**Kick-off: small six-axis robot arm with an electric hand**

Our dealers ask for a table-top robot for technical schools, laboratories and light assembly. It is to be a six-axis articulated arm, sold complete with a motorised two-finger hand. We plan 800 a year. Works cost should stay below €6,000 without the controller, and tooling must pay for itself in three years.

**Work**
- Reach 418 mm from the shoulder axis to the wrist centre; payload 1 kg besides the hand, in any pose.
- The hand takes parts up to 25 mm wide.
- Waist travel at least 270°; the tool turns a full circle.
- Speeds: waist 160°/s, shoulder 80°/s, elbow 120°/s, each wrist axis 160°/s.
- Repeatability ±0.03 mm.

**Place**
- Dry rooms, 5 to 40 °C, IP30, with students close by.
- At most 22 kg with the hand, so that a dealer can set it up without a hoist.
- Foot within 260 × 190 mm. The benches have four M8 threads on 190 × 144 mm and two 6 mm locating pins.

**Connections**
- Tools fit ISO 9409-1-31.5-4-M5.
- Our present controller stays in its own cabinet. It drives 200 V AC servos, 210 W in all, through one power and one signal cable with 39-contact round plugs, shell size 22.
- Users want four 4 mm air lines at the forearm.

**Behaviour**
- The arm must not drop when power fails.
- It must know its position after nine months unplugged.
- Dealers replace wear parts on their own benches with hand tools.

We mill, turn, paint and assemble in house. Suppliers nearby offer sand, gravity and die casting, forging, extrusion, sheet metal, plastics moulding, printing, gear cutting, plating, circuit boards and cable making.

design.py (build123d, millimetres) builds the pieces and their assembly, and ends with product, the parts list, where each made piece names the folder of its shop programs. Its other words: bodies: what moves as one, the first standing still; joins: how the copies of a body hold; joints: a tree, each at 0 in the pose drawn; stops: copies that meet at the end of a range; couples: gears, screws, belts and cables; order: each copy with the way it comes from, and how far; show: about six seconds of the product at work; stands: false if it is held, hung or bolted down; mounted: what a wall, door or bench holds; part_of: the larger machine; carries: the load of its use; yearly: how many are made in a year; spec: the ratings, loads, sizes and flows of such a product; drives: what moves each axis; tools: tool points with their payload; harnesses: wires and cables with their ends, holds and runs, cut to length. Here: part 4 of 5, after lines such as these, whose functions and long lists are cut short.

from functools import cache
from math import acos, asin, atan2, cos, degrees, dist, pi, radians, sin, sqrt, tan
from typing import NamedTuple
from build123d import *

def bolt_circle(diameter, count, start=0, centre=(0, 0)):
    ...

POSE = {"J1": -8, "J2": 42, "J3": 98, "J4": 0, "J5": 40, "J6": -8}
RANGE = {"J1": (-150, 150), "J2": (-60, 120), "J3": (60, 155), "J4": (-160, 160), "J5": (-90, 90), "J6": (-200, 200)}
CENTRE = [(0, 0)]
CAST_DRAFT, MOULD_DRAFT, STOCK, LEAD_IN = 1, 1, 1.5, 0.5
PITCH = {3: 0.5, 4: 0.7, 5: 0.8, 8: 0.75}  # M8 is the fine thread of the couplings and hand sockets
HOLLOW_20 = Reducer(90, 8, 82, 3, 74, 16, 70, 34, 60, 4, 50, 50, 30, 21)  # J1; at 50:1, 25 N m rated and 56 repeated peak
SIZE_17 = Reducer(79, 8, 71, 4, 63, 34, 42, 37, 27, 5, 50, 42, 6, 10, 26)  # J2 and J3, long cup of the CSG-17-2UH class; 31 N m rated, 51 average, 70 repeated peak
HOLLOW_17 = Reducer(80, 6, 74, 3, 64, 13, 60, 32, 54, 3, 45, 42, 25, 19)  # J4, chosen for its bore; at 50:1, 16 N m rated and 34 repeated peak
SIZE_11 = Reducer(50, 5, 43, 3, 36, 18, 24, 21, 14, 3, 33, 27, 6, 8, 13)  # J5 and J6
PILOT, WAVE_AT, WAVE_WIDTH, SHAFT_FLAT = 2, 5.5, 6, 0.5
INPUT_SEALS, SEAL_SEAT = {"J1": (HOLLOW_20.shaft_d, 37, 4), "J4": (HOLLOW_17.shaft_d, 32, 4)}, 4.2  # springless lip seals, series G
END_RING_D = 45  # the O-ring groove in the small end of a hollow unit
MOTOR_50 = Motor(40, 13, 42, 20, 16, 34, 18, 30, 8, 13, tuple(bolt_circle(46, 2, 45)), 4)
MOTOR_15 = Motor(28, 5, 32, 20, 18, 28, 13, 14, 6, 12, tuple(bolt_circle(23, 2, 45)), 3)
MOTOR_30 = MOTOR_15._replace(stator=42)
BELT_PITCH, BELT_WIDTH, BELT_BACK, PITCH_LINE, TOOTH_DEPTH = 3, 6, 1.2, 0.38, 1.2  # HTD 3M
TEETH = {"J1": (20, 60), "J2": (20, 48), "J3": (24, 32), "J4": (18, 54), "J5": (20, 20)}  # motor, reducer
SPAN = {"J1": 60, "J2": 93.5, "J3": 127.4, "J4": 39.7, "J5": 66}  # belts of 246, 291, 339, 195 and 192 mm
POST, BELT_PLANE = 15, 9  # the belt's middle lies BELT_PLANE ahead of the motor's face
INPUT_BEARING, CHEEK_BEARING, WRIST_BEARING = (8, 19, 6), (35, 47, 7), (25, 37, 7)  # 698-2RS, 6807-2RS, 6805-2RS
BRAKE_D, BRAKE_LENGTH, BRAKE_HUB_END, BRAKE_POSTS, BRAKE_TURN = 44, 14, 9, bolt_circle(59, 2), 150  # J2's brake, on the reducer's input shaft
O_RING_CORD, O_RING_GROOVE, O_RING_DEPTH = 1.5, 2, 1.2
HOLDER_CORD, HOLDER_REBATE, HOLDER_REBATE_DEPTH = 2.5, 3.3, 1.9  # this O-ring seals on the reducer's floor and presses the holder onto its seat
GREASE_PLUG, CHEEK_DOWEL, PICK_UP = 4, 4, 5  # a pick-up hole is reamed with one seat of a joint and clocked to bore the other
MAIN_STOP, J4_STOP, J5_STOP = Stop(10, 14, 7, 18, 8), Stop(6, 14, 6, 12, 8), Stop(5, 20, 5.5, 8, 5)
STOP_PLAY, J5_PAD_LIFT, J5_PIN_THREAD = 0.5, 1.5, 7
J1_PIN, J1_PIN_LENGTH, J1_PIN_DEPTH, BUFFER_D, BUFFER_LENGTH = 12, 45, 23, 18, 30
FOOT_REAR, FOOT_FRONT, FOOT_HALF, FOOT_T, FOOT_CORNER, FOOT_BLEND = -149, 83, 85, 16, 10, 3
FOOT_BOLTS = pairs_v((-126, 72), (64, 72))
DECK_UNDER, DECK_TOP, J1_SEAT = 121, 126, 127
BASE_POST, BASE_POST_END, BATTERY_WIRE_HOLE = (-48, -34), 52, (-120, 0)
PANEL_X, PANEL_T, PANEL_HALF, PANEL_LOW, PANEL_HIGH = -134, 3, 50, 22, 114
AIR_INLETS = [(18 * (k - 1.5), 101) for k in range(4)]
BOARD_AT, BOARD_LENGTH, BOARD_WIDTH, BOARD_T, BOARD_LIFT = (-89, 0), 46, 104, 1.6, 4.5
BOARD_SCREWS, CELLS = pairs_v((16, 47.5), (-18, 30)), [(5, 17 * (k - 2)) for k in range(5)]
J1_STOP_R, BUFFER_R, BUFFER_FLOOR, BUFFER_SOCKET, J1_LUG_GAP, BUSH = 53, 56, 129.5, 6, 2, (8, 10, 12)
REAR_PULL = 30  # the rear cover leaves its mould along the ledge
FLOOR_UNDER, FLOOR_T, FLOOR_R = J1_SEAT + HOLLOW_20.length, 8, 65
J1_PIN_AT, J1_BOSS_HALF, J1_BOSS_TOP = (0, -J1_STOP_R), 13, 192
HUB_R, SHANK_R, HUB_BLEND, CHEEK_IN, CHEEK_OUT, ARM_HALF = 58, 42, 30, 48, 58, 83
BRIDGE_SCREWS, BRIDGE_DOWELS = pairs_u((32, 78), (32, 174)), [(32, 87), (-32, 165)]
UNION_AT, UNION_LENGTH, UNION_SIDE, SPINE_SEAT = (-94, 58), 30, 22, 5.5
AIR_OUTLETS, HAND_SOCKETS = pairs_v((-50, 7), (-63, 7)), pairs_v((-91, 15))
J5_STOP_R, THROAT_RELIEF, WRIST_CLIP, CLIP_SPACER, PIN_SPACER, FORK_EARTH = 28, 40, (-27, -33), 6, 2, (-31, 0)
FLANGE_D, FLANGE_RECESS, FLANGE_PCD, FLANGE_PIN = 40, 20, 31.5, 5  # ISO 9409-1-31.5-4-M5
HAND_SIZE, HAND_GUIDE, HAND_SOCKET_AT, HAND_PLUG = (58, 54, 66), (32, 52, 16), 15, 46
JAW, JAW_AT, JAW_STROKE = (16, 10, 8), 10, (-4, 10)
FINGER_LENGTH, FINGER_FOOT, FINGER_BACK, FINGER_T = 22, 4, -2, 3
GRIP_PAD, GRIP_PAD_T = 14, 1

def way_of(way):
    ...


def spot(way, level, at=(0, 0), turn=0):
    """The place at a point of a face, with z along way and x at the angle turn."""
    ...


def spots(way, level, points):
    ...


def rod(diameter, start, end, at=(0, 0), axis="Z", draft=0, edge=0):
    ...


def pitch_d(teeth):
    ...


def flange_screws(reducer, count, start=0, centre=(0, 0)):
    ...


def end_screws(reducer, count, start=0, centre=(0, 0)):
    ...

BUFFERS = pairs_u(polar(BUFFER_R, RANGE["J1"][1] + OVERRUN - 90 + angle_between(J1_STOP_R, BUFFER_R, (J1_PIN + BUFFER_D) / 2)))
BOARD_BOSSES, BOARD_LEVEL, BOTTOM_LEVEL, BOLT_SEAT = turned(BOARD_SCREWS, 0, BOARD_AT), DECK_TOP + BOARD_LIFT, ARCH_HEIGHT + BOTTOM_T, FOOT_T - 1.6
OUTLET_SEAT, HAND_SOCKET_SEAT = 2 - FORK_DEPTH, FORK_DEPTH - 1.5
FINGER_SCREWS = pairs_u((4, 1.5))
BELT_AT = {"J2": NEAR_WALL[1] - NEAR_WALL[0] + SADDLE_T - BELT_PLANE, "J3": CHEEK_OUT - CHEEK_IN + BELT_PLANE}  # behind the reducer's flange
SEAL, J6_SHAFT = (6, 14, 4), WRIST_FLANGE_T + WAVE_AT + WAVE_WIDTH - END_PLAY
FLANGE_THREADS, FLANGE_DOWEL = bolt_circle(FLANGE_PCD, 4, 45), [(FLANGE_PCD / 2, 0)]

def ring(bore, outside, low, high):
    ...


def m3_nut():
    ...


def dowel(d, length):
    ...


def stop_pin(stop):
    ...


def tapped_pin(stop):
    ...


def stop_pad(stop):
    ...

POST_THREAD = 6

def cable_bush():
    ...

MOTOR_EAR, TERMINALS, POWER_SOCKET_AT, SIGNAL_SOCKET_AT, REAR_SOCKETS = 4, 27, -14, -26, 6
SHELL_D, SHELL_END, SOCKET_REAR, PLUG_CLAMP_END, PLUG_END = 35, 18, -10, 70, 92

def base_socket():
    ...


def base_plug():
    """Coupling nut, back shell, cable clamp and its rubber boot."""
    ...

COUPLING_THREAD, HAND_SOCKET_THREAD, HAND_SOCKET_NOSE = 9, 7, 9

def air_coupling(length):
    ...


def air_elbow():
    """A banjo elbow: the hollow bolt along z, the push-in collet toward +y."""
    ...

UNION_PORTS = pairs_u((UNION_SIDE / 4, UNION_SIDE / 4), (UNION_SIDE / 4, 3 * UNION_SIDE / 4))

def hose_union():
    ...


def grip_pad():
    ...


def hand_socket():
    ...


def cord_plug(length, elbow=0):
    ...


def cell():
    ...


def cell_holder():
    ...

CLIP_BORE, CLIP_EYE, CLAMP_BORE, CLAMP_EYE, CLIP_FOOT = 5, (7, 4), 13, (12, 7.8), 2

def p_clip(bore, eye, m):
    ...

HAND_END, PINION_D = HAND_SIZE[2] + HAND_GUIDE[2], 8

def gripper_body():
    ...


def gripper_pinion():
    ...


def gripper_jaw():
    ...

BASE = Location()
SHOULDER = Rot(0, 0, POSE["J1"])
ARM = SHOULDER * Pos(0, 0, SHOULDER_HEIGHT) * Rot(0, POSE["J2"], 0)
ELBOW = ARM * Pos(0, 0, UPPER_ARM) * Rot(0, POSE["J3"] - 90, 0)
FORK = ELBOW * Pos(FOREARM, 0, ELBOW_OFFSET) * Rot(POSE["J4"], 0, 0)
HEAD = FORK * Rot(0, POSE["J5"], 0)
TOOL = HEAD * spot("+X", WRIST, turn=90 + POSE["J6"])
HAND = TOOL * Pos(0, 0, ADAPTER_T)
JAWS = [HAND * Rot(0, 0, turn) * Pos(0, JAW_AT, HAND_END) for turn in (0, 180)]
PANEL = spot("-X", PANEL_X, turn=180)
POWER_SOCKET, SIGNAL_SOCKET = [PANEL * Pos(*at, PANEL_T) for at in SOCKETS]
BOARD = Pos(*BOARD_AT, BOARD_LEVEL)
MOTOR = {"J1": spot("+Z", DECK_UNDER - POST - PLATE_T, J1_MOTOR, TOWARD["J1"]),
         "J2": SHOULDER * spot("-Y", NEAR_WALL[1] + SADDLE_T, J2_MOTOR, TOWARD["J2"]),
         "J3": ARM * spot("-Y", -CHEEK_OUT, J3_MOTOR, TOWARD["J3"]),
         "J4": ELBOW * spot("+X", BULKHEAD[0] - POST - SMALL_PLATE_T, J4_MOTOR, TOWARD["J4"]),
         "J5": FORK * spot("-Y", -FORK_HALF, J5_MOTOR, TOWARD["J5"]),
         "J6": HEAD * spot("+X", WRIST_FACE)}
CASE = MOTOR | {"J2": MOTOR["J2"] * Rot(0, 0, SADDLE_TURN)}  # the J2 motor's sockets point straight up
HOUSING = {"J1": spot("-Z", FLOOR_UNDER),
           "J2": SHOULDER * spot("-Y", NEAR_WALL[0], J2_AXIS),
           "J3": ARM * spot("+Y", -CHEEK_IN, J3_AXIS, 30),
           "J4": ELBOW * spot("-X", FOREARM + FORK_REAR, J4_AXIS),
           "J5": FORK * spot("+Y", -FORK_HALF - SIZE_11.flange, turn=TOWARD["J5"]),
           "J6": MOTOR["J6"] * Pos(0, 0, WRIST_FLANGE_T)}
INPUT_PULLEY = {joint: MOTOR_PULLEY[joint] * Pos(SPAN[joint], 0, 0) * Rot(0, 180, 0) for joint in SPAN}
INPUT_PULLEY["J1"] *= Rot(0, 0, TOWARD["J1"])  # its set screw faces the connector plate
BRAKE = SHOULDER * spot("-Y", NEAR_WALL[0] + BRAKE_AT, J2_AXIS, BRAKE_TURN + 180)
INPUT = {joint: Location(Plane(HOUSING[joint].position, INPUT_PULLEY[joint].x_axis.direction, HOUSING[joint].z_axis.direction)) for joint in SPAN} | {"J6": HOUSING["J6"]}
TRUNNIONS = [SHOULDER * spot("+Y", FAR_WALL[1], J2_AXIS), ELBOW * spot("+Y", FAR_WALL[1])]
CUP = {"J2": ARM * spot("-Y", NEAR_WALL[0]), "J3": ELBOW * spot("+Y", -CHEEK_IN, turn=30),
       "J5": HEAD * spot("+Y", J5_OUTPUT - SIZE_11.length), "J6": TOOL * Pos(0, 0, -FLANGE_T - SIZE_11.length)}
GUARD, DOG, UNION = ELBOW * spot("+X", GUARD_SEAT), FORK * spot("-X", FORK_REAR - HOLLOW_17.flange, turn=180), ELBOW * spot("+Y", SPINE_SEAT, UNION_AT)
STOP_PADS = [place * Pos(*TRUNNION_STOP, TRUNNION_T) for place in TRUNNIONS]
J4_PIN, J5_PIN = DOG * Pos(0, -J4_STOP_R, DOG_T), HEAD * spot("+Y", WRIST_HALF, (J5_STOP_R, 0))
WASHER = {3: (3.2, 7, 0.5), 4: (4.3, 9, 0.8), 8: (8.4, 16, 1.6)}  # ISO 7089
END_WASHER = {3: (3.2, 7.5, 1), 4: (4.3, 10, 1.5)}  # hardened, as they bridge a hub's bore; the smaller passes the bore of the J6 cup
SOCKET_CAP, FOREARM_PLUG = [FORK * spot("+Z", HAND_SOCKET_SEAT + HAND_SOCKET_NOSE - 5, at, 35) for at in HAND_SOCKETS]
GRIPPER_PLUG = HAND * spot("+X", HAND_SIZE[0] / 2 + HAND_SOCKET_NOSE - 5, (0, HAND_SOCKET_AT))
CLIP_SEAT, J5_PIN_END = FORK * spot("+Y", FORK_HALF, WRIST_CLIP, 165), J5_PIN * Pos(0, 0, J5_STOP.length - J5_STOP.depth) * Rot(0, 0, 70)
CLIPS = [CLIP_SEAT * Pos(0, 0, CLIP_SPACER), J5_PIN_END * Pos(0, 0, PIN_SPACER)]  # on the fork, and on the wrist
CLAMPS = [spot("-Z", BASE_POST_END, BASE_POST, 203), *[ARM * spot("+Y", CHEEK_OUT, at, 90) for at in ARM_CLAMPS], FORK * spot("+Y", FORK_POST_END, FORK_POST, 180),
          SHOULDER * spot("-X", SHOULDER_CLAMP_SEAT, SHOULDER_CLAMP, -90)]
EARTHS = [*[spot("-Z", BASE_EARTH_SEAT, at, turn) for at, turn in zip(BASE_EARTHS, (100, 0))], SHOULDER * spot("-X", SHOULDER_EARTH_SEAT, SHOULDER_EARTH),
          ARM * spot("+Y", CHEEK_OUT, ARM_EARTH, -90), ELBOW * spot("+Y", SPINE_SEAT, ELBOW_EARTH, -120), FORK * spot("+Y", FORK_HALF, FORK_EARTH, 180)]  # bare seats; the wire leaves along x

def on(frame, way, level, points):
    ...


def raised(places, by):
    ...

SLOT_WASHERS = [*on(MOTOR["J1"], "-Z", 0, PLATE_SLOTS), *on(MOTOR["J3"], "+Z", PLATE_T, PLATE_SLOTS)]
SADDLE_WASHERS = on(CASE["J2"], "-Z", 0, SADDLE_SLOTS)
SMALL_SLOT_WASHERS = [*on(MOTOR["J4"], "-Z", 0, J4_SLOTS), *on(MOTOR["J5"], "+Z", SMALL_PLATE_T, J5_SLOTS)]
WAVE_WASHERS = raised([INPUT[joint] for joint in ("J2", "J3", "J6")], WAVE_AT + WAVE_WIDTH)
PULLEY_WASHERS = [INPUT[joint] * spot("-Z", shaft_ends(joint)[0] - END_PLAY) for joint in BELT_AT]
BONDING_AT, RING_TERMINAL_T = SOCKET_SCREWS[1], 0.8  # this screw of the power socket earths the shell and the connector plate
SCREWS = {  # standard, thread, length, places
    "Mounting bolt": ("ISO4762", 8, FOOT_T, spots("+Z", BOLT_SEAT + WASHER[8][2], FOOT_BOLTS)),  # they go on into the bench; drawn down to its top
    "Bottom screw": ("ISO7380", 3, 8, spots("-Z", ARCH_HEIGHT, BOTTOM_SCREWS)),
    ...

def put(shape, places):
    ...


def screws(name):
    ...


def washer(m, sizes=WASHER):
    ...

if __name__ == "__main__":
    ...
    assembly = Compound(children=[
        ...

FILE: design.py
        SHOULDER * spot("-Z", FLOOR_UNDER + J1_PIN_DEPTH, J1_PIN_AT) * dowel(J1_PIN, J1_PIN_LENGTH),  # J1 stop pin-1
        *put(rod(BUFFER_D, 0, BUFFER_LENGTH), spots("+Z", BUFFER_FLOOR, BUFFERS)),  # J1 buffer
        *put(stop_pin(MAIN_STOP), raised(STOP_PADS, -MAIN_STOP.depth)),  # Stop pin
        J4_PIN * Pos(0, 0, -J4_STOP.depth) * stop_pin(J4_STOP),  # J4 stop pin-1
        J5_PIN * Pos(0, 0, -J5_STOP.depth) * tapped_pin(J5_STOP),  # J5 stop pin-1
        *put(stop_pad(MAIN_STOP), STOP_PADS),  # Stop pad
        J4_PIN * stop_pad(J4_STOP),  # J4 stop pad-1
        J5_PIN * Pos(0, 0, J5_PAD_LIFT) * stop_pad(J5_STOP),  # Small stop pad-1
        *put(dowel(CHEEK_DOWEL, 12), on(ARM, "+Y", CHEEK_IN - 7, BRIDGE_DOWELS)),  # Cheek dowel
        *put(dowel(FLANGE_PIN, 12), on(TOOL, "+Z", -7, FLANGE_DOWEL)),  # Tool dowel
        POWER_SOCKET * base_socket(),  # Base socket-1
        SIGNAL_SOCKET * base_socket(),  # Signal socket-1
        POWER_SOCKET * base_plug(),  # Base plug-1
        SIGNAL_SOCKET * base_plug(),  # Signal plug-1
        UNION * hose_union(),  # Hose union-1
        *put(air_elbow(), on(PANEL, "+Z", PANEL_T, AIR_INLETS)),  # Air inlet
        *put(air_coupling(8), on(FORK, "-Z", OUTLET_SEAT, AIR_OUTLETS)),  # Air outlet
        *put(hand_socket(), on(FORK, "+Z", HAND_SOCKET_SEAT, HAND_SOCKETS)),  # Hand socket
        SOCKET_CAP * cord_plug(7),  # Socket cap-1
        FOREARM_PLUG * cord_plug(15, 22),  # Forearm plug-1
        GRIPPER_PLUG * cord_plug(HAND_PLUG),  # Gripper plug-1
        *put(cell_holder(), on(BOARD, "+Z", BOARD_T, CELLS)),  # Cell holder
        *put(cell(), on(BOARD, "+Z", BOARD_T, CELLS)),  # Backup cell
        *put(p_clip(CLIP_BORE, CLIP_EYE, 3), CLIPS),  # Cable clip
        CLIP_SEAT * ring(*WASHER[3][:2], 0, CLIP_SPACER),  # Clip spacer-1
        J5_PIN_END * ring(*WASHER[3][:2], 0, PIN_SPACER),  # Pin spacer-1
        *put(p_clip(CLAMP_BORE, CLAMP_EYE, 4), CLAMPS),  # Harness clamp

        spot("+Z", DECK_TOP + STOCK, BATTERY_WIRE_HOLE) * cable_bush(),  # Cable bush-1
        PANEL * spot("-Z", -RING_TERMINAL_T, BONDING_AT) * m3_nut(),  # Bonding nut-1
        HAND * gripper_body(),  # Gripper body-1
        HAND * gripper_pinion(),  # Gripper pinion-1
        *put(gripper_jaw(), JAWS),  # Gripper jaw
        *put(grip_pad(), [jaw * spot("-Y", FINGER_BACK - FINGER_T, (0, JAW[2] + FINGER_LENGTH - GRIP_PAD / 2)) for jaw in JAWS]),  # Grip pad
        *put(washer(8), spots("+Z", BOLT_SEAT, FOOT_BOLTS)),  # Mounting washer
        *put(washer(4), SLOT_WASHERS),  # Tension washer
        *put(washer(4), SADDLE_WASHERS),  # Saddle washer
        *put(washer(3), SMALL_SLOT_WASHERS),  # Small tension washer
        *put(washer(3, END_WASHER), WAVE_WASHERS),  # Wave generator washer
        *put(washer(4, END_WASHER), PULLEY_WASHERS),  # Pulley washer
        *screws("Mounting bolt"),  # Mounting bolt
        *screws("Bottom screw"),  # Bottom screw
        *screws("Panel screw"),  # Panel screw
        *screws("Socket screw"),  # Socket screw
        *screws("Bonding screw"),  # Bonding screw
        *screws("Earth screw"),  # Earth screw
        *screws("Board screw"),  # Board screw
        *screws("Battery cover screw"),  # Battery cover screw
        *screws("J1 housing screw"),  # J1 housing screw
        *screws("J1 output screw"),  # J1 output screw
        *screws("J2 housing screw"),  # J2 housing screw
        *screws("J2 output screw"),  # J2 output screw
        *screws("J3 housing screw"),  # J3 housing screw
        *screws("J3 output screw"),  # J3 output screw
        *screws("J4 housing screw"),  # J4 housing screw
        *screws("J4 output screw"),  # J4 output screw
        *screws("J5 housing screw"),  # J5 housing screw
        *screws("J5 output screw"),  # J5 output screw
        *screws("J6 housing screw"),  # J6 housing screw
        *screws("J6 output screw"),  # J6 output screw
        *screws("Motor screw"),  # Motor screw
        *screws("J2 motor screw"),  # J2 motor screw
        *screws("Small motor screw"),  # Small motor screw
        *screws("J6 motor screw"),  # J6 motor screw
        *screws("Brake screw"),  # Brake screw
        *screws("Brake plate screw"),  # Brake plate screw
        *screws("Dog screw"),  # Dog screw
        *screws("Guard screw"),  # Guard screw
        *screws("Union screw"),  # Union screw
        *screws("Tension screw"),  # Tension screw
        *screws("Saddle screw"),  # Saddle screw
        *screws("Small tension screw"),  # Small tension screw
        *screws("Wave generator screw"),  # Wave generator screw
        *screws("Pulley screw"),  # Pulley screw
        *screws("Set screw"),  # Set screw
        *screws("Trunnion screw"),  # Trunnion screw
        *screws("Wrist trunnion screw"),  # Wrist trunnion screw
        *screws("Cheek screw"),  # Cheek screw
        *screws("Shoulder cover screw"),  # Shoulder cover screw
        *screws("Tower screw"),  # Tower screw
        *screws("Arm cover screw"),  # Arm cover screw
        *screws("Elbow cover screw"),  # Elbow cover screw
        *screws("Tray screw"),  # Tray screw
        *screws("Forearm cover screw"),  # Forearm cover screw
        *screws("Clamp screw"),  # Clamp screw
        *screws("Clip screw"),  # Clip screw
        *screws("Wrist clip screw"),  # Wrist clip screw
        *screws("Adapter screw"),  # Adapter screw
        *screws("Hand screw"),  # Hand screw
        *screws("Finger screw"),  # Finger screw
    ])


# ---- The parts list
def copies(name, *numbers):
    """The numbered copies of a piece; of a screw, all of them if no number is given."""
    return [f"{name}-{k}" for k in numbers or range(1, len(SCREWS[name][3]) + 1)]


def first(name, count):
    return copies(name, *range(1, count + 1))


def one(*names):
    return [f"{name}-1" for name in names]


def point(frame, x=0, y=0, z=0):
    return [round(v, 3) for v in (frame * Pos(x, y, z)).position]


def heading(frame, way):
    along = way_of(way) if isinstance(way, str) else Vector(way)
    return [round(v, 6) for v in (frame * Pos(along)).position - frame.position]


def thread(d, start, end, male=False, pitch=None):
    return {"male": male, "d": d, "pitch": pitch or PITCH[d], "from": list(start), "to": list(end)}


def threads(d, points, start, end, male=False, pitch=None):
    return [thread(d, (*at, start), (*at, end), male, pitch) for at in points]


PAINT, PLASTIC = "#d0d0cb paint", "#d2d4d4 plastic"
MADE = [
    ("aluminium A356", PAINT, ["Base", "Arm frame", "Arm cheek", "Elbow block", "Forearm fork"]),
    ("aluminium A356", "aluminium", ["Shoulder"]),
    ("ABS", PLASTIC, ["Battery cover", "Shoulder front cover", "Shoulder rear cover", "Arm cover", "Elbow cover", "Elbow tray", "Forearm cover", "Forearm far cover"]),
    ("aluminium 6061-T6", PAINT, ["Wrist housing"]),
    ("aluminium 6061-T6", "aluminium", ["Wrist motor flange", "Wrist ring", "J2 motor saddle"]),
    ("aluminium 6061-T6", "#141410 paint", ["Hand adapter"]),
    ("aluminium 5052-H32", PAINT, ["Connector plate", "J4 guard"]),
    ("steel C45", "blackened steel", ["Tool flange", "J2 input shaft", "J3 input shaft", "Trunnion", "Wrist trunnion", "Bearing holder"]),
    ("mild steel S235", "zinc steel", ["Motor plate", "J4 motor plate", "J5 motor plate", "Brake plate"]),
    ("structural steel S355", "zinc steel", ["J4 stop dog"]),
    ("steel DC01", "zinc steel", ["Bottom plate"]),
    ("acetal (POM)", "white plastic", ["J1 cable tube", "J4 cable tube"]),
    ("brass C360", "brass", ["Finger"]),
    ("FR4", "green plastic", ["Battery board"]),
]
MOTORS = {"J1": (MOTOR_50, True), "J2": (MOTOR_50, False), "J3": (MOTOR_50, True), "J4": (MOTOR_30, False), "J5": (MOTOR_15, True), "J6": (MOTOR_15, False)}  # size, built-in brake
MOTOR_DATA = {MOTOR_50: (50, 0.8, 260, 90), MOTOR_30: (30, 0.6, 150, 45), MOTOR_15: (15, 0.4, 115, 35)}  # watts, amps, grams of stator and rotor
BRAKED = ("J1", "J2", "J3", "J5")
RATIO = {"J1": 50, "J2": 120, "J3": 100, "J4": 50, "J5": 100, "J6": 80}
# The motors give 0.16, 0.095 and 0.048 N m, three times that at their peak, and run to 5000 rpm. The amplifiers limit them to the peaks below, J2's under its reducer's 70 N m.
# A lip seal and an O-ring shut each hollow reducer's grease off from its belt, and a sealed bearing from its bore.
# Cold, at 1500 rpm, gear and seals drag 0.14 + 0.08 (J1) and 0.085 + 0.07 N m (J4). The 3:1 belts bring 0.47 and 0.28 N m, which leaves 12 and 6 N m at the joints.
RATINGS = {"J1": (8, 24, 180), "J2": (31, 62, 90), "J3": (14, 43, 135), "J4": (3.2, 7.2, 180), "J5": (3.2, 9, 180), "J6": (2.5, 7, 210)}  # N m rated and peak, degrees a second
REDUCERS = {  # kind; grams of circular spline, flexspline and wave generator; tapped holes of the first two
    "J1": ("size 20, ground hollow shaft, its output-side bearing with contact seals", (560, 450, 190), threads(4, end_screws(HOLLOW_20, 8, 22.5), HOLLOW_20.length, HOLLOW_20.length - 9), []),
    "J4": ("size 17, light, ground hollow shaft, its output-side bearing with contact seals", (360, 260, 130), threads(3, end_screws(HOLLOW_17, 8), HOLLOW_17.length, HOLLOW_17.length - 7), []),
    **{joint: ("size 17, long cup, high torque", (440, 180, 60), threads(4, flange_screws(SIZE_17, 6, 30), 0, SIZE_17.flange), threads(5, end_screws(SIZE_17, 6), SIZE_17.length, SIZE_17.length - 10))
       for joint in ("J2", "J3")},
    **{joint: (kind, (90, 35, 25), [], threads(3, end_screws(SIZE_11, 4, 45), SIZE_11.length, SIZE_11.length - 6)) for joint, kind in (("J5", "size 11, sealed input shaft"), ("J6", "size 11"))},
}


def drive_pieces(joint):
    (motor, braked), (kind, grams, fixed, turning) = MOTORS[joint], REDUCERS[joint]
    large, (watts, _, stator_grams, rotor_grams) = motor is MOTOR_50, MOTOR_DATA[motor]
    servo = f"AC servo motor {watts} W, {motor.frame} mm frame, absolute encoder{', 24 V brake' * braked} ({joint})"
    unit = f"strain wave reducer {kind}, {RATIO[joint]}:1, crossed roller output ({joint})"
    pieces = {"stator": {"bought": servo, "finish": "black paint", "grams": stator_grams, "threads": [] if large else threads(3, motor.screws, 0, -7)},
              "rotor": {"bought": servo, "finish": "steel", "grams": rotor_grams},
              "encoder": {"bought": servo, "finish": "red plastic", "grams": 35 if large else 25},
              "circular spline": {"bought": unit, "finish": "steel", "grams": grams[0], "threads": fixed},
              "flexspline": {"bought": unit, "finish": "blackened steel", "grams": grams[1], "threads": turning},
              "wave generator": {"bought": unit, "finish": "steel", "grams": grams[2]}}
    if braked:
        pieces["brake"] = {"bought": servo, "finish": "dark grey paint", "grams": 180 if large else 85}
    if joint in SPAN:
        small, big = TEETH[joint]
        length = 2 * SPAN[joint] + BELT_PITCH * (small + big) / 2 + pitch_d(big - small) ** 2 / (4 * SPAN[joint])
        pieces["belt"] = {"bought": f"timing belt HTD {length:.0f}-3M-{BELT_WIDTH}", "material": "rubber CR", "finish": "black rubber", "grams": round(length / 60)}
        bores = (motor.shaft_d, {"J1": HOLLOW_20, "J4": HOLLOW_17, "J5": SIZE_11}[joint].shaft_d if joint not in BELT_AT else 0)
        for name, teeth, bore in zip(("motor pulley", "input pulley"), TEETH[joint], bores):
            pieces[name] = {"bought": f"timing pulley HTD 3M, {teeth} teeth, D bore {bore or INPUT_BEARING[0]} ({joint} {name.split()[0]} side)", "material": "aluminium 6061-T6", "finish": "aluminium",
                            "threads": [thread(3, (pitch_d(teeth) / 2 - 2, 0, 0), (bore / 2 - SHAFT_FLAT, 0, 0))] if bore else []}
    return {f"{joint} {name}": piece for name, piece in pieces.items()}


PIECES = {
    **{name: {"folder": name.lower().replace(" ", "_"), "material": material, "finish": finish} for material, finish, names in MADE for name in names},
    **{name: piece for joint in MOTORS for name, piece in drive_pieces(joint).items()},
    **{name: {"bought": f"{standard} M{m}x{length}"} for name, (standard, m, length, _) in SCREWS.items()},
    **{f"{place} bearing {part}": {"bought": kind, "material": "bearing steel 100Cr6", "finish": "steel"} for part in ("inner", "outer")
       for place, kind in (("Input", "BEARING 698"), ("Cheek", "ball bearing 6807-2RS, 35 x 47 x 7"), ("Wrist", "BEARING 6805"))},
    **{f"{place} washer": {"bought": f"ISO7089 M{m}"} for place, m in (("Mounting", 8), ("Tension", 4), ("Saddle", 4), ("Small tension", 3))},
    **{f"{place} washer": {"bought": "hardened washer {} x {} x {}, 45 HRC".format(*END_WASHER[m]), "material": "steel C45", "finish": "blackened steel"}
       for place, m in (("Wave generator", 3), ("Pulley", 4))},
    **{name: {"bought": f"ISO2338 {d}x12"} for name, d in (("Cheek dowel", CHEEK_DOWEL), ("Tool dowel", FLANGE_PIN))},
    **{name: {"bought": f"hardened dowel pin {d} m6 x {length}", "material": "bearing steel 100Cr6", "finish": "steel"}  # ISO 8734
       for name, d, length in (("J1 stop pin", J1_PIN, J1_PIN_LENGTH), ("Stop pin", *MAIN_STOP[:2]), ("J4 stop pin", *J4_STOP[:2]))},
    "J5 stop pin": {"bought": f"hardened dowel pin {J5_STOP.pin} m6 x {J5_STOP.length}, tapped M3", "material": "bearing steel 100Cr6", "finish": "steel",  # DIN 7979 D
                    "threads": threads(3, CENTRE, J5_STOP.length, J5_STOP.length - J5_PIN_THREAD)},
    "J1 buffer": {"bought": f"solid urethane bumper {BUFFER_D} x {BUFFER_LENGTH}, Shore 80 A", "material": "TPU", "finish": "orange rubber"},
    **{name: {"bought": f"urethane bumper sleeve {stop.pin} x {stop.pad} x {stop.pad_length}, Shore 55 D", "material": "TPU", "finish": "orange rubber"}
       for name, stop in (("Stop pad", MAIN_STOP), ("J4 stop pad", J4_STOP), ("Small stop pad", J5_STOP))},
    **{f"{place} post": {"bought": f"hexagon spacer M{m} x {POST}, male-female", "material": "free-cutting steel 11SMnPb30", "finish": "zinc steel",
                         "threads": threads(m, CENTRE, 0, -POST_THREAD, True) + threads(m, CENTRE, POST, POST - 8)}
       for place, m in (("J1 motor", 4), ("J4 motor", 3), ("Brake", 3))},
    **{name: {"bought": f"flat spring-applied brake {BRAKE_D} x {BRAKE_LENGTH}, 0.5 N m, 24 V 6 W", "finish": finish, "grams": grams, "threads": tapped}
       for name, finish, grams, tapped in (("J2 brake", "dark grey paint", 115, threads(3, MOTOR_15.screws, 0, -6)), ("J2 brake disc", "steel", 15, []))},
    **{f"{place} O-ring": {"bought": f"ORING {d - 2 * cord:g}x{cord}"}
       for place, d, cord in (("Holder", SIZE_17.pilot_d, HOLDER_CORD), ("Wrist", SIZE_11.pilot_d, O_RING_CORD), ("Reducer", END_RING_D, O_RING_CORD))},
    **{f"{joint} input seal": {"bought": "springless rotary shaft seal G {} x {} x {}, NBR".format(*size), "material": "rubber NBR", "finish": "black rubber", "grams": 3}
       for joint, size in INPUT_SEALS.items()},
    **{name: {"bought": f"ribbed sealing plug {size.bore} x {GREASE_PLUG}, NBR", "material": "rubber NBR", "finish": "black rubber"}
       for name, size in (("Grease plug", SIZE_17), ("Small grease plug", SIZE_11))},
    "Bonding nut": {"bought": "ISO4032 M3"},
    "Cable bush": {"bought": "ribbed push-in cable bush 8 x 10 x 12", "material": "PA6", "finish": "black plastic"},
    "Bearing spacer": {"bought": "inner ring spacer 8 x 10 x 6", "material": "steel C45", "finish": "steel"},
    "Shaft seal": {"bought": "rotary shaft seal 6 x 14 x 4, NBR", "material": "rubber NBR", "finish": "black rubber", "grams": 1},
    "Grip pad": {"bought": "self-adhesive knobbed grip pad 14 x 14 x 1, oil-proof NBR", "material": "rubber NBR", "finish": "black rubber"},
    "Hose union": {"bought": "four-way push-in union for 4 mm tube", "finish": "black plastic", "grams": 18},
    # Power and signal connectors differ in gender and key, so neither plug enters the other's socket; the live power plug has the shrouded contacts.
    **{f"{name} socket": {"bought": f"round flange receptacle, shell 22, 39 {gender} contacts, key {key}, 5 A 250 V", "finish": "#3a3d26 paint", "grams": 55,
                          "threads": threads(SHELL_D, CENTRE, 7, SHELL_END, True, 1.41)} for name, gender, key in (("Base", "male", "N"), ("Signal", "female", "6"))},
    **{f"{name} plug": {"bought": f"round straight plug with screen and cable clamp, shell 22, 39 {gender} contacts, key {key}, 5 A 250 V", "finish": "#2f3220 paint", "grams": 110,
                        "threads": threads(SHELL_D, CENTRE, 7, SHELL_END, False, 1.41)} for name, gender, key in (("Base", "female", "N"), ("Signal", "male", "6"))},
    **{name: {"bought": f"push-in bulkhead coupling for 4 mm tube, M8 x 0.75, {kind}", "finish": "black plastic", "grams": 7, "threads": threads(8, CENTRE, 0, -COUPLING_THREAD, True)}
       for name, kind in (("Air inlet", "banjo elbow"), ("Air outlet", "short"))},
    "Hand socket": {"bought": "M8 panel socket with leads, 8 contacts, 1.5 A 30 V", "finish": "nickel", "grams": 7,
                    "threads": threads(8, CENTRE, 0, -HAND_SOCKET_THREAD, True) + threads(8, CENTRE, 3, HAND_SOCKET_NOSE, True, 1)},
    "Socket cap": {"bought": "M8 sealing cap", "finish": "black plastic", "grams": 0.5, "threads": threads(8, CENTRE, 0, 5, False, 1)},
    "Forearm plug": {"bought": "M8 angled plug, 8 contacts", "finish": "black plastic", "grams": 8, "threads": threads(8, CENTRE, 0, 5, False, 1)},
    "Gripper plug": {"bought": "M8 metal plug with side outlet, 8 contacts", "finish": "nickel", "grams": 16, "threads": threads(8, CENTRE, 0, 5, False, 1)},
    "Cell holder": {"bought": "battery holder 1/2 AA, surface mount", "material": "PA6", "finish": "black plastic", "grams": 3},
    "Backup cell": {"bought": "primary lithium cell ER14250, 3.6 V 1.2 Ah", "finish": "purple plastic", "grams": 9},
    "Harness clamp": {"bought": f"nylon P-clip {CLAMP_BORE} mm", "material": "PA6", "finish": "white plastic"},
    "Cable clip": {"bought": f"nylon P-clip {CLIP_BORE} mm", "material": "PA6", "finish": "white plastic"},
    **{f"{place} spacer": {"bought": f"round spacer 3.2 x 7 x {length}", "material": "free-cutting steel 11SMnPb30", "finish": "zinc steel"} for place, length in (("Clip", CLIP_SPACER), ("Pin", PIN_SPACER))},
    **{f"Gripper {part}": {"bought": "electric parallel gripper, servo motor 24 V 6 W, rack and pinion, 28 mm stroke", "finish": finish, "grams": grams, "threads": tapped} for part, finish, grams, tapped in (
        ("body", "#141410 paint", 300, [thread(8, (HAND_SIZE[0] / 2 + 3, 0, HAND_SOCKET_AT), (HAND_SIZE[0] / 2 + HAND_SOCKET_NOSE, 0, HAND_SOCKET_AT), True, 1)]),
        ("pinion", "steel", 50, []), ("jaw", "blackened steel", 20, threads(3, FINGER_SCREWS, JAW[2], 1)))},
}
PIECES["Mounting bolt"] = {"bought": "hexagon socket bolt M8, length to suit the bench", "material": "bolt steel 23MnB4", "finish": "zinc steel", "hosted": True,
                           "threads": threads(8, CENTRE, 0, -FOOT_T, True, 1.25)}
PIECES["J6 motor screw"] = {"bought": "countersunk sealing screw M3 x 16, with a seal under its head", "material": "stainless steel 304", "finish": "steel",
                            "threads": threads(3, CENTRE, -2, -16, True)}
PIECES["J6 rotor"]["threads"] = threads(3, CENTRE, J6_SHAFT, J6_SHAFT - 7)
for name in ("Shoulder cover screw", "Tower screw", "Arm cover screw", "Forearm cover screw"):
    PIECES[name]["finish"] = "blackened steel"


# ---- What moves as one
def motor_case(joint):
    return one(f"{joint} stator", f"{joint} encoder") + one(f"{joint} brake") * MOTORS[joint][1]


def standing(joint):
    """The parts of a drive that stay with the link before its joint."""
    return motor_case(joint) + one(f"{joint} circular spline") + one(f"{joint} belt") * (joint in SPAN) + copies(f"{joint} housing screw")


CUP_PLUGS = dict(zip(CUP, first("Grease plug", 2) + first("Small grease plug", 2)))


def driven(joint):
    return one(f"{joint} flexspline") + copies(f"{joint} output screw") + ([CUP_PLUGS[joint]] if joint in CUP else [])


def share(name, k, count):
    """The k-th set of count copies."""
    return copies(name, *range((k - 1) * count + 1, k * count + 1))


def large_mount(k):
    return copies("Motor plate", k) + share("Motor screw", k, 2) + share("Tension washer", k, 3) + share("Tension screw", k, 3)


def small_mount(k):
    return one(f"J{k + 3} motor plate") + share("Small motor screw", k, 2) + share("Small tension washer", k, 2) + share("Small tension screw", k, 2)


def holder_set(k):
    return copies("Bearing holder", k) + copies("Holder O-ring", k) + share("Input bearing outer", k, 2)


def trunnion_set(k):
    return copies("Trunnion", k) + share("Trunnion screw", k, 4) + copies("Cheek bearing inner", k) + copies("Stop pin", k) + copies("Stop pad", k)


def wave_fixing(k):
    return copies("Wave generator washer", k) + copies("Wave generator screw", k)


BODIES = {
    "base": one("Base"),
    "shoulder": one("Shoulder", "Shoulder front cover", "Shoulder rear cover", "J1 cable tube", "J1 stop pin") + copies("Shoulder cover screw") + copies("Tower screw")
    + one("J2 motor saddle") + copies("J2 motor screw") + first("Saddle washer", 3) + copies("Saddle screw") + copies("Harness clamp", 5) + copies("Clamp screw", 5)
    + driven("J1") + standing("J2") + holder_set(1) + trunnion_set(1) + copies("Earth screw", 3)
    + one("J2 brake", "Brake plate") + first("Brake post", 2) + copies("Brake screw") + copies("Brake plate screw"),
    "upper arm": one("Arm frame", "Arm cheek") + first("Arm cover", 2) + first("Cheek dowel", 2) + first("Cheek bearing outer", 2) + copies("Cheek screw") + copies("Arm cover screw")
    + driven("J2") + standing("J3") + large_mount(2) + holder_set(2) + copies("Harness clamp", 2, 3) + copies("Clamp screw", 2, 3) + copies("Earth screw", 4),
    "elbow": one("Elbow block", "Elbow cover", "Elbow tray", "J4 guard", "Hose union", "Union screw") + copies("Elbow cover screw") + copies("Tray screw") + copies("Guard screw") + first("J4 motor post", 2)
    + one("J4 input seal") + copies("Reducer O-ring", 2) + driven("J3") + standing("J4") + small_mount(1) + trunnion_set(2) + copies("Earth screw", 5),
    "forearm": one("Forearm fork", "J4 cable tube", "Wrist trunnion", "Wrist bearing inner", "J4 stop dog", "J4 stop pin", "J4 stop pad", "Cable clip", "Clip spacer", "Clip screw", "Forearm plug", "Socket cap")
    + one("Forearm cover", "Forearm far cover") + first("Air outlet", 4) + first("Hand socket", 2) + copies("Forearm cover screw") + copies("Wrist trunnion screw") + driven("J4") + standing("J5") + small_mount(2)
    + copies("Harness clamp", 4) + copies("Clamp screw", 4) + copies("Dog screw") + copies("Earth screw", 6),
    "wrist": one("Wrist housing", "Wrist motor flange", "Wrist ring", "Wrist bearing outer", "Wrist O-ring", "Shaft seal", "J5 stop pin", "Small stop pad")
    + copies("Cable clip", 2) + one("Pin spacer", "Wrist clip screw") + copies("J6 motor screw") + driven("J5") + standing("J6"),
    "hand": one("Tool flange", "Tool dowel", "Hand adapter", "Gripper body", "Gripper plug") + copies("Adapter screw") + copies("Hand screw") + driven("J6"),
    **{f"jaw {k}": copies("Gripper jaw", k) + copies("Finger", k) + copies("Grip pad", k) + share("Finger screw", k, 2) for k in (1, 2)},
    "pinion": one("Gripper pinion"),
    **{f"{joint} rotor": one(f"{joint} rotor", f"{joint} motor pulley") + copies("Set screw", k) for k, joint in enumerate(SPAN, 1)},
    **{f"{joint} input": one(f"{joint} wave generator", f"{joint} input pulley") + copies("Set screw", k) for k, joint in enumerate(("J1", "J4", "J5"), 6)},
    **{f"{joint} input": one(f"{joint} wave generator", f"{joint} input pulley", f"{joint} input shaft") + share("Input bearing inner", k, 2) + wave_fixing(k)
       + copies("Bearing spacer", k) + copies("Pulley washer", k) + copies("Pulley screw", k) + one("J2 brake disc") * (joint == "J2") for k, joint in enumerate(BELT_AT, 1)},
    "J6 rotor": one("J6 rotor", "J6 wave generator") + wave_fixing(3),
}
LINKS = ["base", "shoulder", "upper arm", "elbow", "forearm", "wrist", "hand"]
AXES = {"J1": heading(BASE, "+Z"), "J2": heading(ARM, "+Y"), "J3": heading(ELBOW, "+Y"), "J4": heading(FORK, "+X"), "J5": heading(HEAD, "+Y"), "J6": heading(HEAD, "+X")}
# The ranges are the controller's limits. J1 to J5 meet padded stops OVERRUN beyond them, which "stops" therefore doesn't list
JOINTS, COUPLES = [], []
for joint, link, moved in zip(AXES, LINKS, LINKS[1:]):
    hinge = {"type": "hinge", "on": link, "axis": AXES[joint]}
    fast = f"{joint} input" if joint in SPAN else f"{joint} rotor"
    JOINTS += [hinge | {"name": joint, "moves": moved, "at": point(HOUSING[joint]), "range": [limit - POSE[joint] for limit in RANGE[joint]]},
               hinge | {"name": f"{joint} rotor", "moves": f"{joint} rotor", "at": point(MOTOR[joint])}]
    COUPLES.append({"follows": fast, "drive": joint, "ratio": -RATIO[joint], "between": one(f"{joint} wave generator", f"{joint} flexspline"), "unit": True})
    if joint in SPAN:
        JOINTS.append(hinge | {"name": fast, "moves": fast, "at": point(INPUT[joint])})
        COUPLES.append({"follows": f"{joint} rotor", "drive": fast, "between": one(f"{joint} motor pulley", f"{joint} input pulley"), "belt": f"{joint} belt-1"})
JOINTS += [{"name": name, "type": "slide", "on": "hand", "moves": f"jaw {k}", "at": point(jaw), "axis": heading(jaw, "+Y"), "range": list(JAW_STROKE)}
           for k, (name, jaw) in enumerate(zip(("grip", "second jaw"), JAWS), 1)]
JOINTS.append({"name": "pinion", "type": "hinge", "on": "hand", "moves": "pinion", "at": point(HAND), "axis": AXES["J6"]})
COUPLES += [{"follows": "pinion", "drive": "grip", "ratio": degrees(2 / PINION_D), "between": ["Gripper pinion-1", "Gripper jaw-1"], "unit": True},
            {"follows": "second jaw", "drive": "pinion", "ratio": radians(PINION_D / 2), "between": ["Gripper jaw-2", "Gripper pinion-1"], "unit": True}]


# ---- Order of assembly
def fit(frame, way, travel, *sets):
    """One step for each set of copies, all from the same side."""
    return [{"put": [names] if isinstance(names, str) else names, "from": heading(frame, way), "travel": travel} for names in sets]


def steer(frame, names, *moves):
    return [{"put": [names] if isinstance(names, str) else names, "path": [heading(frame, move) for move in moves]}]


def group(name, start, *steps):
    return [{"group": name, "steps": [{"put": [start] if isinstance(start, str) else start}, *sum(steps, [])]}]


def motor_unit(joint):
    return motor_case(joint) + one(f"{joint} rotor")


def reducer_unit(joint):
    return one(f"{joint} circular spline", f"{joint} flexspline", f"{joint} wave generator")


MOUNTS = {"J1": ("Motor plate-1", share("Motor screw", 1, 2)), "J2": ("J2 motor saddle-1", copies("J2 motor screw")), "J3": ("Motor plate-2", share("Motor screw", 2, 2)),
          "J4": ("J4 motor plate-1", share("Small motor screw", 1, 2)), "J5": ("J5 motor plate-1", share("Small motor screw", 2, 2))}


def motor_group(k):
    joint = f"J{k}"
    frame, (mount, fixing) = MOTOR[joint], MOUNTS[joint]
    return group(f"{joint} motor", motor_unit(joint), fit(frame, "+Z", 30, mount), fit(frame, "-Z", 100, fixing) if k <= 3 else fit(frame, "+Z", 30, fixing),
                 fit(frame, "+Z", 30, f"{joint} motor pulley-1"), fit(frame, "+X", 50, f"Set screw-{k}"))


def input_group(k):
    joint = f"J{k + 1}"
    frame, bearing = HOUSING[joint], lambda n: copies("Input bearing inner", n) + copies("Input bearing outer", n)
    return group(f"{joint} reducer", f"Bearing holder-{k}", fit(frame, "-Z", 20, bearing(2 * k)),
                 fit(frame, "+Z", 50, f"Bearing spacer-{k}", bearing(2 * k - 1), f"Holder O-ring-{k}", f"{joint} input shaft-1", reducer_unit(joint), *wave_fixing(k), CUP_PLUGS[joint]))


def trunnion_steps(k):
    return fit(TRUNNIONS[k - 1], "+Z", 60, f"Trunnion-{k}", share("Trunnion screw", k, 4), f"Stop pin-{k}", f"Stop pad-{k}")


def side_screws(frame, name):
    count = len(SCREWS[name][3]) // 2
    return fit(frame, "-Y", 60, share(name, 1, count)) + fit(frame, "+Y", 60, share(name, 2, count))


# A fitting sleeve covers the flat of each hollow shaft while it passes its seal. The J6 motor's leads go ahead of it, out through the trunnion.
ORDER = sum([
    *[motor_group(k) for k in range(1, 6)], input_group(1), input_group(2),
    group("J2 brake", one("J2 brake", "J2 brake disc"), fit(BRAKE, "+Z", 30, "Brake plate-1", copies("Brake screw"))),
    group("J4 stop", "J4 stop dog-1", fit(DOG, "+Z", 30, "J4 stop pin-1", "J4 stop pad-1")),
    group("shoulder", "Shoulder-1",
          fit(SHOULDER, "-Z", 80, "J1 stop pin-1", "J1 cable tube-1", reducer_unit("J1"), copies("J1 output screw"), "Reducer O-ring-1"),
          fit(SHOULDER, "-Y", 60, "@J2 reducer", copies("J2 housing screw")),
          fit(SHOULDER, "+Y", 120, first("Brake post", 2), "J2 input pulley-1"),
          steer(SHOULDER, "J2 belt-1", (0, 23, 0), (-110, 0, 0)),
          steer(SHOULDER, "@J2 motor", (0, 15, 0), (-110, 0, 0)),
          fit(SHOULDER, "+Y", 120, first("Saddle washer", 3), copies("Saddle screw")),
          steer(SHOULDER, "@J2 brake", (0, 17, 0), (0, 0, 90)),
          fit(SHOULDER, "+Y", 120, copies("Brake plate screw"), "Pulley washer-1", "Pulley screw-1"),
          trunnion_steps(1)),
    group("J6 drive", motor_unit("J6"),
          fit(HEAD, "+X", 40, "Wrist motor flange-1", copies("J6 motor screw"), "Shaft seal-1", "Wrist O-ring-1", reducer_unit("J6"), *wave_fixing(3), CUP_PLUGS["J6"])),
    group("J5 reducer", reducer_unit("J5"), fit(FORK, "+Y", 20, CUP_PLUGS["J5"])),
    group("wrist", "Wrist housing-1", fit(HEAD, "+Y", 20, one("Wrist bearing inner", "Wrist bearing outer"))),
    group("forearm", "Forearm fork-1",
          fit(FORK, "-Z", 30, first("Air outlet", 4)), fit(FORK, "+Z", 30, first("Hand socket", 2)), fit(FORK, "+X", 100, "@wrist"),
          fit(FORK, "-Y", 40, "@J5 reducer", copies("J5 housing screw")),
          fit(FORK, "+Y", 80, copies("J5 output screw"), "Wrist trunnion-1", copies("Wrist trunnion screw"), "J5 stop pin-1", "Small stop pad-1"),
          fit(HEAD, "+X", 90, "@J6 drive", "Wrist ring-1", copies("J6 housing screw"), "Tool flange-1", copies("J6 output screw")),
          fit(FORK, "+Y", 30, "Pin spacer-1", "Cable clip-2", "Wrist clip screw-1", "Clip spacer-1", "Cable clip-1", "Clip screw-1"),
          fit(FORK, "-Y", 90, "@J5 motor", share("Small tension washer", 2, 2), share("Small tension screw", 2, 2), "J5 belt-1", "J5 input pulley-1"),
          steer(INPUT_PULLEY["J5"], "Set screw-8", (15, 0, 0), (0, 0, -20)),
          fit(FORK, "-X", 80, "J4 cable tube-1", reducer_unit("J4"), copies("J4 output screw"), "@J4 stop", copies("Dog screw"), "Reducer O-ring-2")),
    group("elbow", "Elbow block-1",
          fit(ELBOW, "-Y", 50, "@J3 reducer"), fit(ELBOW, "+Y", 90, copies("J3 output screw")), trunnion_steps(2),
          fit(ELBOW, "+X", 80, "J4 input seal-1", "@forearm"), steer(ELBOW, "J4 guard-1", (1.2, 0, 0), (0, 0, -70)), fit(ELBOW, "+X", 30, copies("Guard screw")),
          *[steer(ELBOW, f"J4 housing screw-{k}", (-50, 0, 0), (0, side * 70, 0)) for k, side in ((1, 1), (2, -1))],
          fit(ELBOW, "-X", 160, copies("J4 housing screw", 3, 4, 5, 6), first("J4 motor post", 2)),
          steer(ELBOW, "J4 input pulley-1", (-15, 0, 0), (0, 90, 0)),
          steer(INPUT_PULLEY["J4"], "Set screw-7", (70, 0, 0)),
          steer(ELBOW, "J4 belt-1", (-15, 0, 0), (0, -90, 0)),
          steer(ELBOW, "@J4 motor", (-18, 0, 0), (0, -70, 0)),
          fit(ELBOW, "-X", 160, share("Small tension washer", 1, 2), share("Small tension screw", 1, 2)), fit(ELBOW, "+Y", 60, "Hose union-1", "Union screw-1")),
    group("connector plate", "Connector plate-1", fit(PANEL, "+Z", 40, one("Base socket", "Signal socket"), copies("Socket screw") + one("Bonding screw"), first("Air inlet", 4)),
          fit(PANEL, "-Z", 20, "Bonding nut-1")),
    group("battery board", "Battery board-1", fit(BASE, "+Z", 30, first("Cell holder", 5))),
    [{"put": ["Base-1"]}],
    fit(BASE, "+Z", 100, "J1 input seal-1", first("J1 buffer", 2), "Cable bush-1", "@battery board", copies("Board screw"), "@shoulder"),
    fit(BASE, "-Z", 150, copies("J1 housing screw"), first("J1 motor post", 3), "J1 input pulley-1"),
    fit(BASE, "-X", 150, "Set screw-6"),
    fit(BASE, "-Z", 150, "J1 belt-1", "@J1 motor", share("Tension washer", 1, 3), share("Tension screw", 1, 3)),
    fit(SHOULDER, "+X", 90, "Shoulder front cover-1"),
    fit(ARM, "-Y", 160, "Arm frame-1", copies("J2 output screw")),
    steer(ELBOW, "@elbow", (0, 30, 0), (0, 0, 120)),
    fit(ARM, "-Y", 110, copies("J3 housing screw")),
    group("cheek", "Arm cheek-1", fit(ARM, "-Y", 20, *[copies("Cheek bearing inner", k) + copies("Cheek bearing outer", k) for k in (1, 2)])),
    fit(ARM, "+Y", 60, first("Cheek dowel", 2), "@cheek", copies("Cheek screw")),
    fit(BASE, "-X", 60, "@connector plate", copies("Panel screw")),
    *[fit(place, "+Z", 70, f"Harness clamp-{k}", f"Clamp screw-{k}") for k, place in enumerate(CLAMPS, 1)],
    *[fit(place, "+Z", 130, f"Earth screw-{k}") for k, place in enumerate(EARTHS, 1)],
    fit(ARM, "-Y", 110, "@J3 motor", share("Tension washer", 2, 3), share("Tension screw", 2, 3), "J3 belt-1", "J3 input pulley-1", "Pulley washer-2", "Pulley screw-2"),
    fit(BASE, "+Z", 60, first("Backup cell", 5)),
    fit(BASE, "-Z", 40, "Bottom plate-1", copies("Bottom screw")),
    fit(SHOULDER * Rot(0, REAR_PULL, 0), "-X", 120, "Shoulder rear cover-1"), side_screws(SHOULDER, "Shoulder cover screw"), fit(SHOULDER, "+Y", 60, copies("Tower screw")),
    steer(BASE, "Battery cover-1", (0, 0, 1.7), (-130, 0, 0)), fit(BASE, "+Z", 40, copies("Battery cover screw")),
    fit(ARM, "-Y", 50, "Arm cover-1"), fit(ARM, "+Y", 50, "Arm cover-2"), side_screws(ARM, "Arm cover screw"),
    steer(ELBOW, "Elbow tray-1", (-130, 0, 0)), side_screws(ELBOW, "Tray screw"),
    fit(ELBOW, "+Z", 140, "Elbow cover-1"), side_screws(ELBOW, "Elbow cover screw"),
    fit(FORK, "-Y", 50, "Forearm cover-1"), fit(FORK, "+Y", 50, "Forearm far cover-1"), side_screws(FORK, "Forearm cover screw"),
    *[group(f"finger {k}", f"Finger-{k}", fit(jaw, "-Y", 10, f"Grip pad-{k}")) for k, jaw in enumerate(JAWS, 1)],
    fit(TOOL, "+Z", 40, "Tool dowel-1", "Hand adapter-1", copies("Adapter screw"), one("Gripper body", "Gripper pinion") + first("Gripper jaw", 2), "@finger 1", "@finger 2", copies("Finger screw")),
    side_screws(TOOL, "Hand screw"), fit(TOOL, "+X", 30, "Gripper plug-1"), fit(FORK, "+Z", 30, one("Forearm plug", "Socket cap")),
    fit(BASE, "+Z", 170, *first("Mounting washer", 4), *copies("Mounting bolt")), fit(BASE, "-X", 40, one("Base plug", "Signal plug")),
], [])


# ---- Wiring. The controller stands in a cabinet of its own
# Rail          source                      volts    amps               reaches
# U, V, W       six servo amplifiers        200 AC   0.8, peak 2.5      50 W motors of J1 to J3, by the power socket
#                                                    0.6, peak 1.8      30 W motor of J4
#                                                    0.4, peak 1.2      15 W motors of J5 and J6
# BR            isolated brake output       24       0.25 each          brakes of J1, J2, J3 and J5, a pair each, by the power socket
# PE            controller's earth                                      a screw on the base, and from there one on each casting and every motor: 0.07 ohm to the wrist
# 5V, GND       encoder supply              5        0.36 in all        six encoders, a pair each from splices behind the signal socket
# SD, FG        encoder inputs                                          a screened pair each; the screen has its own contact in every plug and is earthed in the controller
# BAT           battery board in the base   3.6      0.0006             six encoders, while the controller is off
# HAND          hand amplifier              24       0.25, peak 0.8     gripper motor, by the signal socket, a hand socket and the hand cord
# 24V, IN1..4   hand inputs                 24       0.1                hand sockets, by the signal socket
# The stop buttons on controller and pendant open a normally closed chain: its contactor cuts the amplifiers and BR, and the brakes close.
# 5V loses 0.07 V in the machine cable (2 x 0.5 mm2 each way) and 0.05 V on the way to J6, which gets 4.88 V.
# Every wire is insulated for 600 V, every contact takes one wire, and no housing holds both a phase and an encoder or hand line.
WIRE = "AWG{} PTFE flex 600 V {}".format
PAIR, PAIR_D, HOSE_D, EARTH = "2x0.08 screened twisted pair with drain, PTFE 600 V, torsion robot cable", 1.8, 4, "green-yellow"
CONTACTS = [*bolt_circle(24, 20), *bolt_circle(16, 12), *bolt_circle(8, 6), (0, 0)]
HAND_CONTACTS = [*bolt_circle(4.4, 7), (0, 0)]
SIX, FOUR = range(1, 7), range(1, 5)


class Lead(NamedTuple):
    """One conductor, from the base to a pin of the unit that it serves. Without a gauge it is part of a screened pair."""
    net: str
    unit: str
    pin: int
    gauge: int
    colour: str
    amps: float


def phases(*axes):
    return [Lead(f"{phase}{k}", f"m{k}", pin, 26, colour, MOTOR_DATA[MOTORS[f"J{k}"][0]][1]) for k in axes for pin, (phase, colour) in enumerate(zip("UVW", ("red", "white", "black")), 1)]


def brake_leads(*axes):
    return [Lead(f"BR{k}{pole}", *(("b2", pin) if k == 2 else (f"m{k}", pin + 4)), 28, colour, 0.25) for k in axes for pin, pole, colour in ((1, "+", "yellow"), (2, "-", "brown"))]


def encoder_leads(*axes):
    return [Lead(net, f"e{k}", pin, *wire) for k in axes for pin, (net, *wire) in enumerate((
        (f"SD+{k}", 0, "blue", 0.02), (f"SD-{k}", 0, "violet", 0.02), (f"FG{k}", 0, "drain", 0),
        ("5V", 28, "red", 0.06), ("GND", 28, "black", 0.06), ("BAT", 28, "orange", 0.0001)), 1)]


GRIPPER_LEADS = [Lead(net, "hand", pin, 28, colour, amps) for net, pin, colour, amps in (
    ("HAND+", 1, "red", 0.25), ("HAND-", 2, "black", 0.25), ("24V", 3, "orange", 0.05), ("24G", 4, "grey", 0.05), ("IN1", 5, "white", 0.01), ("IN2", 6, "yellow", 0.01))]
INPUT_LEADS = [Lead(net, "inputs", pin, 28, colour, amps) for net, pin, colour, amps in (
    ("24V", 3, "orange", 0.05), ("24G", 4, "grey", 0.05), ("IN3", 7, "pink", 0.01), ("IN4", 8, "brown", 0.01))]
HAND_LEADS = GRIPPER_LEADS + INPUT_LEADS
FOREARM_EARTH, WRIST_EARTH = Lead("PE", "pe5", 1, 18, EARTH, 0), Lead("PE", "m6", 4, 22, EARTH, 0)
SPLICED = {"5V": (-96, -46, 82), "GND": (-88, -46, 82), "BAT": (-80, -46, 82)}  # ultrasonic splices under shrink caps
POWER_PINS = [*phases(*SIX), *brake_leads(1, 2, 3, 5), Lead("PE", "earth0", 1, 18, EARTH, 0), Lead("PE", "bond", 1, 18, EARTH, 0)]

SIGNAL_PINS = [*[lead for lead in encoder_leads(*SIX) if lead.net not in SPLICED], *HAND_LEADS,
               *[Lead(net, net, 1, 22, colour, 0.18) for net, colour in (("5V", "red"), ("GND", "black")) * 2]]

# Plug pairs part the wiring in the base, the elbow and the forearm. With them open and the hoses out of their push-in ports, the J1 and J4 belts come off over the ends.
PLUG_PAIRS = {  # housing, body, place (z points to the base's side), leads from pin 1 on
    "motors": ("Micro-Fit 2x9", "base", spot("+Y", 6, (-98, 40), 90), phases(*SIX)),
    "brakes": ("Micro-Fit 2x4", "base", spot("+Y", 6, (-98, 66), 90), brake_leads(1, 2, 3, 5)),
    "arm signals": ("Micro-Fit 2x12", "base", spot("-X", -82, (-30, 42)), encoder_leads(*FOUR)),
    "wrist signals": ("Micro-Fit 2x11", "base", spot("-X", -82, (-28, 54)), encoder_leads(5, 6) + HAND_LEADS),
    "elbow power": ("Micro-Fit 2x5", "elbow", ELBOW * spot("-X", -84, (40, 42)), [*phases(5, 6), FOREARM_EARTH, *brake_leads(5)]),
    "elbow signals": ("DF11 2x6", "elbow", ELBOW * spot("-X", -84, (41, 58)), encoder_leads(5, 6)),
    "elbow hand": ("DF11 2x5", "elbow", ELBOW * spot("-X", -84, (41, 72)), HAND_LEADS),
    "J6 power": ("Micro-Fit 2x2", "forearm", FORK * spot("-Y", 28, (-73, -16)), [*phases(6), WRIST_EARTH]),
    "J6 signals": ("DF11 2x3", "forearm", FORK * spot("-Y", 28, (-78, -29)), encoder_leads(6)),
    "inputs": ("PicoBlade 4", "forearm", FORK * spot("-Z", 8, (-97, 16), 90), INPUT_LEADS),
    "hand": ("PicoBlade 6", "forearm", FORK * spot("-Z", 8, (-97, 27), 90), GRIPPER_LEADS),
}
BASE_PAIRS, ELBOW_PAIRS, FOREARM_PAIRS = ([name for name, pair in PLUG_PAIRS.items() if pair[1] == body] for body in ("base", "elbow", "forearm"))
POWER_PAIRS, SIGNAL_PAIRS, WRIST_PAIRS = BASE_PAIRS[:2], BASE_PAIRS[2:], FOREARM_PAIRS[:2]


def end(frame, at, out, by, on=None, row=None, **more):
    return {"by": by, "at": point(frame, *at), "out": heading(frame, out)} | ({"on": on} if on else {}) | ({"row": heading(frame, row)} if row else {}) | more


def contacts(frame, by, copy, places, **more):
    """The contacts on the back of a socket, or the leads that leave a unit."""
    return end(frame, (0, 0, 0), "+Z", by, copy, pins={str(k): point(frame, *at) for k, at in enumerate(places, 1)}, **more)


def halves(names, side, other, **more):
    """The halves of plug pairs on the base's side (a) or the hand's (b), which mate with the other harness."""
    return {f"{name} {side}": end(place, (0, 0, 0), "+Z" if side == "a" else "-Z", by, row="+X", mates=f"{other}.{name} {'b' if side == 'a' else 'a'}", body=body, **more)
            for name in names for by, body, place, _ in [PLUG_PAIRS[name]]}


def hold(frame, at, along, **how):
    return {"at": point(frame, *at), "along": heading(frame, along), **how}


def clamp(k):
    return hold(CLAMPS[k - 1], (0, *CLAMP_EYE), "+X", by=f"Harness clamp-{k}")


def earth_ring(k):
    return {f"earth{k}": end(EARTHS[k], (0, 0, 0), "+X", "ring M4", f"Earth screw-{k + 1}", "+Z", after=f"Earth screw-{k + 1}")}


def earth_point(k, frame, at, along):
    """The splice in the earth wire on the link that carries motor k, and the ring on that link."""
    return {f"pe{k}": hold(frame, at, along, by="splice", body=LINKS[k - 1])} | earth_ring(k)


def earth_wires(k):
    return [["PE", f"pe{k}.1", f"earth{k}.1", WIRE(18, EARTH), 0], ["PE", f"pe{k}.1", f"m{k}.4", WIRE(22, EARTH), 0]]


def motor_plugs(k):
    (motor, braked), frame = MOTORS[f"J{k}"], CASE[f"J{k}"]
    if motor is MOTOR_50:
        return {f"{name}{k}": end(frame, (TERMINALS, 0, z), "+X", plug, f"J{k} stator-1", "+Y") for name, z, plug in (("m", POWER_SOCKET_AT, "JST XA 6"), ("e", SIGNAL_SOCKET_AT, "JST GH 6"))}
    return {f"{name}{k}": end(frame, (0, y, -motor.stator - motor.brake * braked - motor.encoder), "-Z", plug, f"J{k} encoder-1", "+X")
            for name, y, plug in (("m", REAR_SOCKETS, f"JST PA {4 + 2 * braked}"), ("e", -REAR_SOCKETS, "JST GH 6"))}


def union_ports(side):
    return {f"union{k}": end(UNION, (side * UNION_LENGTH / 2, *at), (side, 0, 0), "fitting", "Hose union-1") for k, at in enumerate(UNION_PORTS, 1)}


def via(frame, *points):
    return [point(frame, *at) for at in points]


def sleeved(*run):
    return {"via": list(run), "cover": "braid"}


def pins_of(names, side):
    return [(lead, (f"{name} {side}", pin)) for name in names for pin, lead in enumerate(PLUG_PAIRS[name][3], 1)]


def connect(starts, onward, wires=(), hoses=()):
    """Wires and cables from each (lead, pin) of starts to that lead's pin among onward, or else to its unit."""
    links = [(lead, a, dict(onward).get(lead, (lead.unit, lead.pin))) for lead, a in starts]
    pairs = {}
    for lead, a, b in links:
        if not lead.gauge:
            pairs.setdefault(lead.unit, {"kind": PAIR, "d": PAIR_D, "from": a[0], "to": b[0], "cores": []})["cores"].append([lead.net, str(a[1]), str(b[1]), lead.colour, lead.amps])
    return {"wires": [[lead.net, "%s.%s" % a, "%s.%s" % b, WIRE(lead.gauge, lead.colour), lead.amps] for lead, a, b in links if lead.gauge] + list(wires),
            "cables": [*pairs.values(), *[{"kind": "PU hose 4", "d": HOSE_D, "from": f"{hoses[0]}{k}", "to": f"{hoses[1]}{k}"} for k in FOUR if hoses]]}


# The leads of the two base sockets are soldered and tested on the bench, and go in with the connector plate.
POWER_LEADS = {
    "name": "Power leads", "after": "Bonding nut-1",
    "ends": {"power": contacts(POWER_SOCKET * spot("-Z", SOCKET_REAR), "solder", "Base socket-1", CONTACTS), **halves(POWER_PAIRS, "a", "Arm"), **earth_ring(0),
             "bond": end(PANEL, (*BONDING_AT, 0), (0.5, -0.87, 0), "ring M3", "Bonding screw-1", "-Z")},
    "runs": [["power", 38, "motors a"], ["power", 39, "brakes a"], ["power", 85, [-110, 42, 90], "earth0"], ["power", 55, [-116, 8, 44], "bond"]],
    **connect([(lead, ("power", pin)) for pin, lead in enumerate(POWER_PINS, 1)], pins_of(BASE_PAIRS, "a"))}
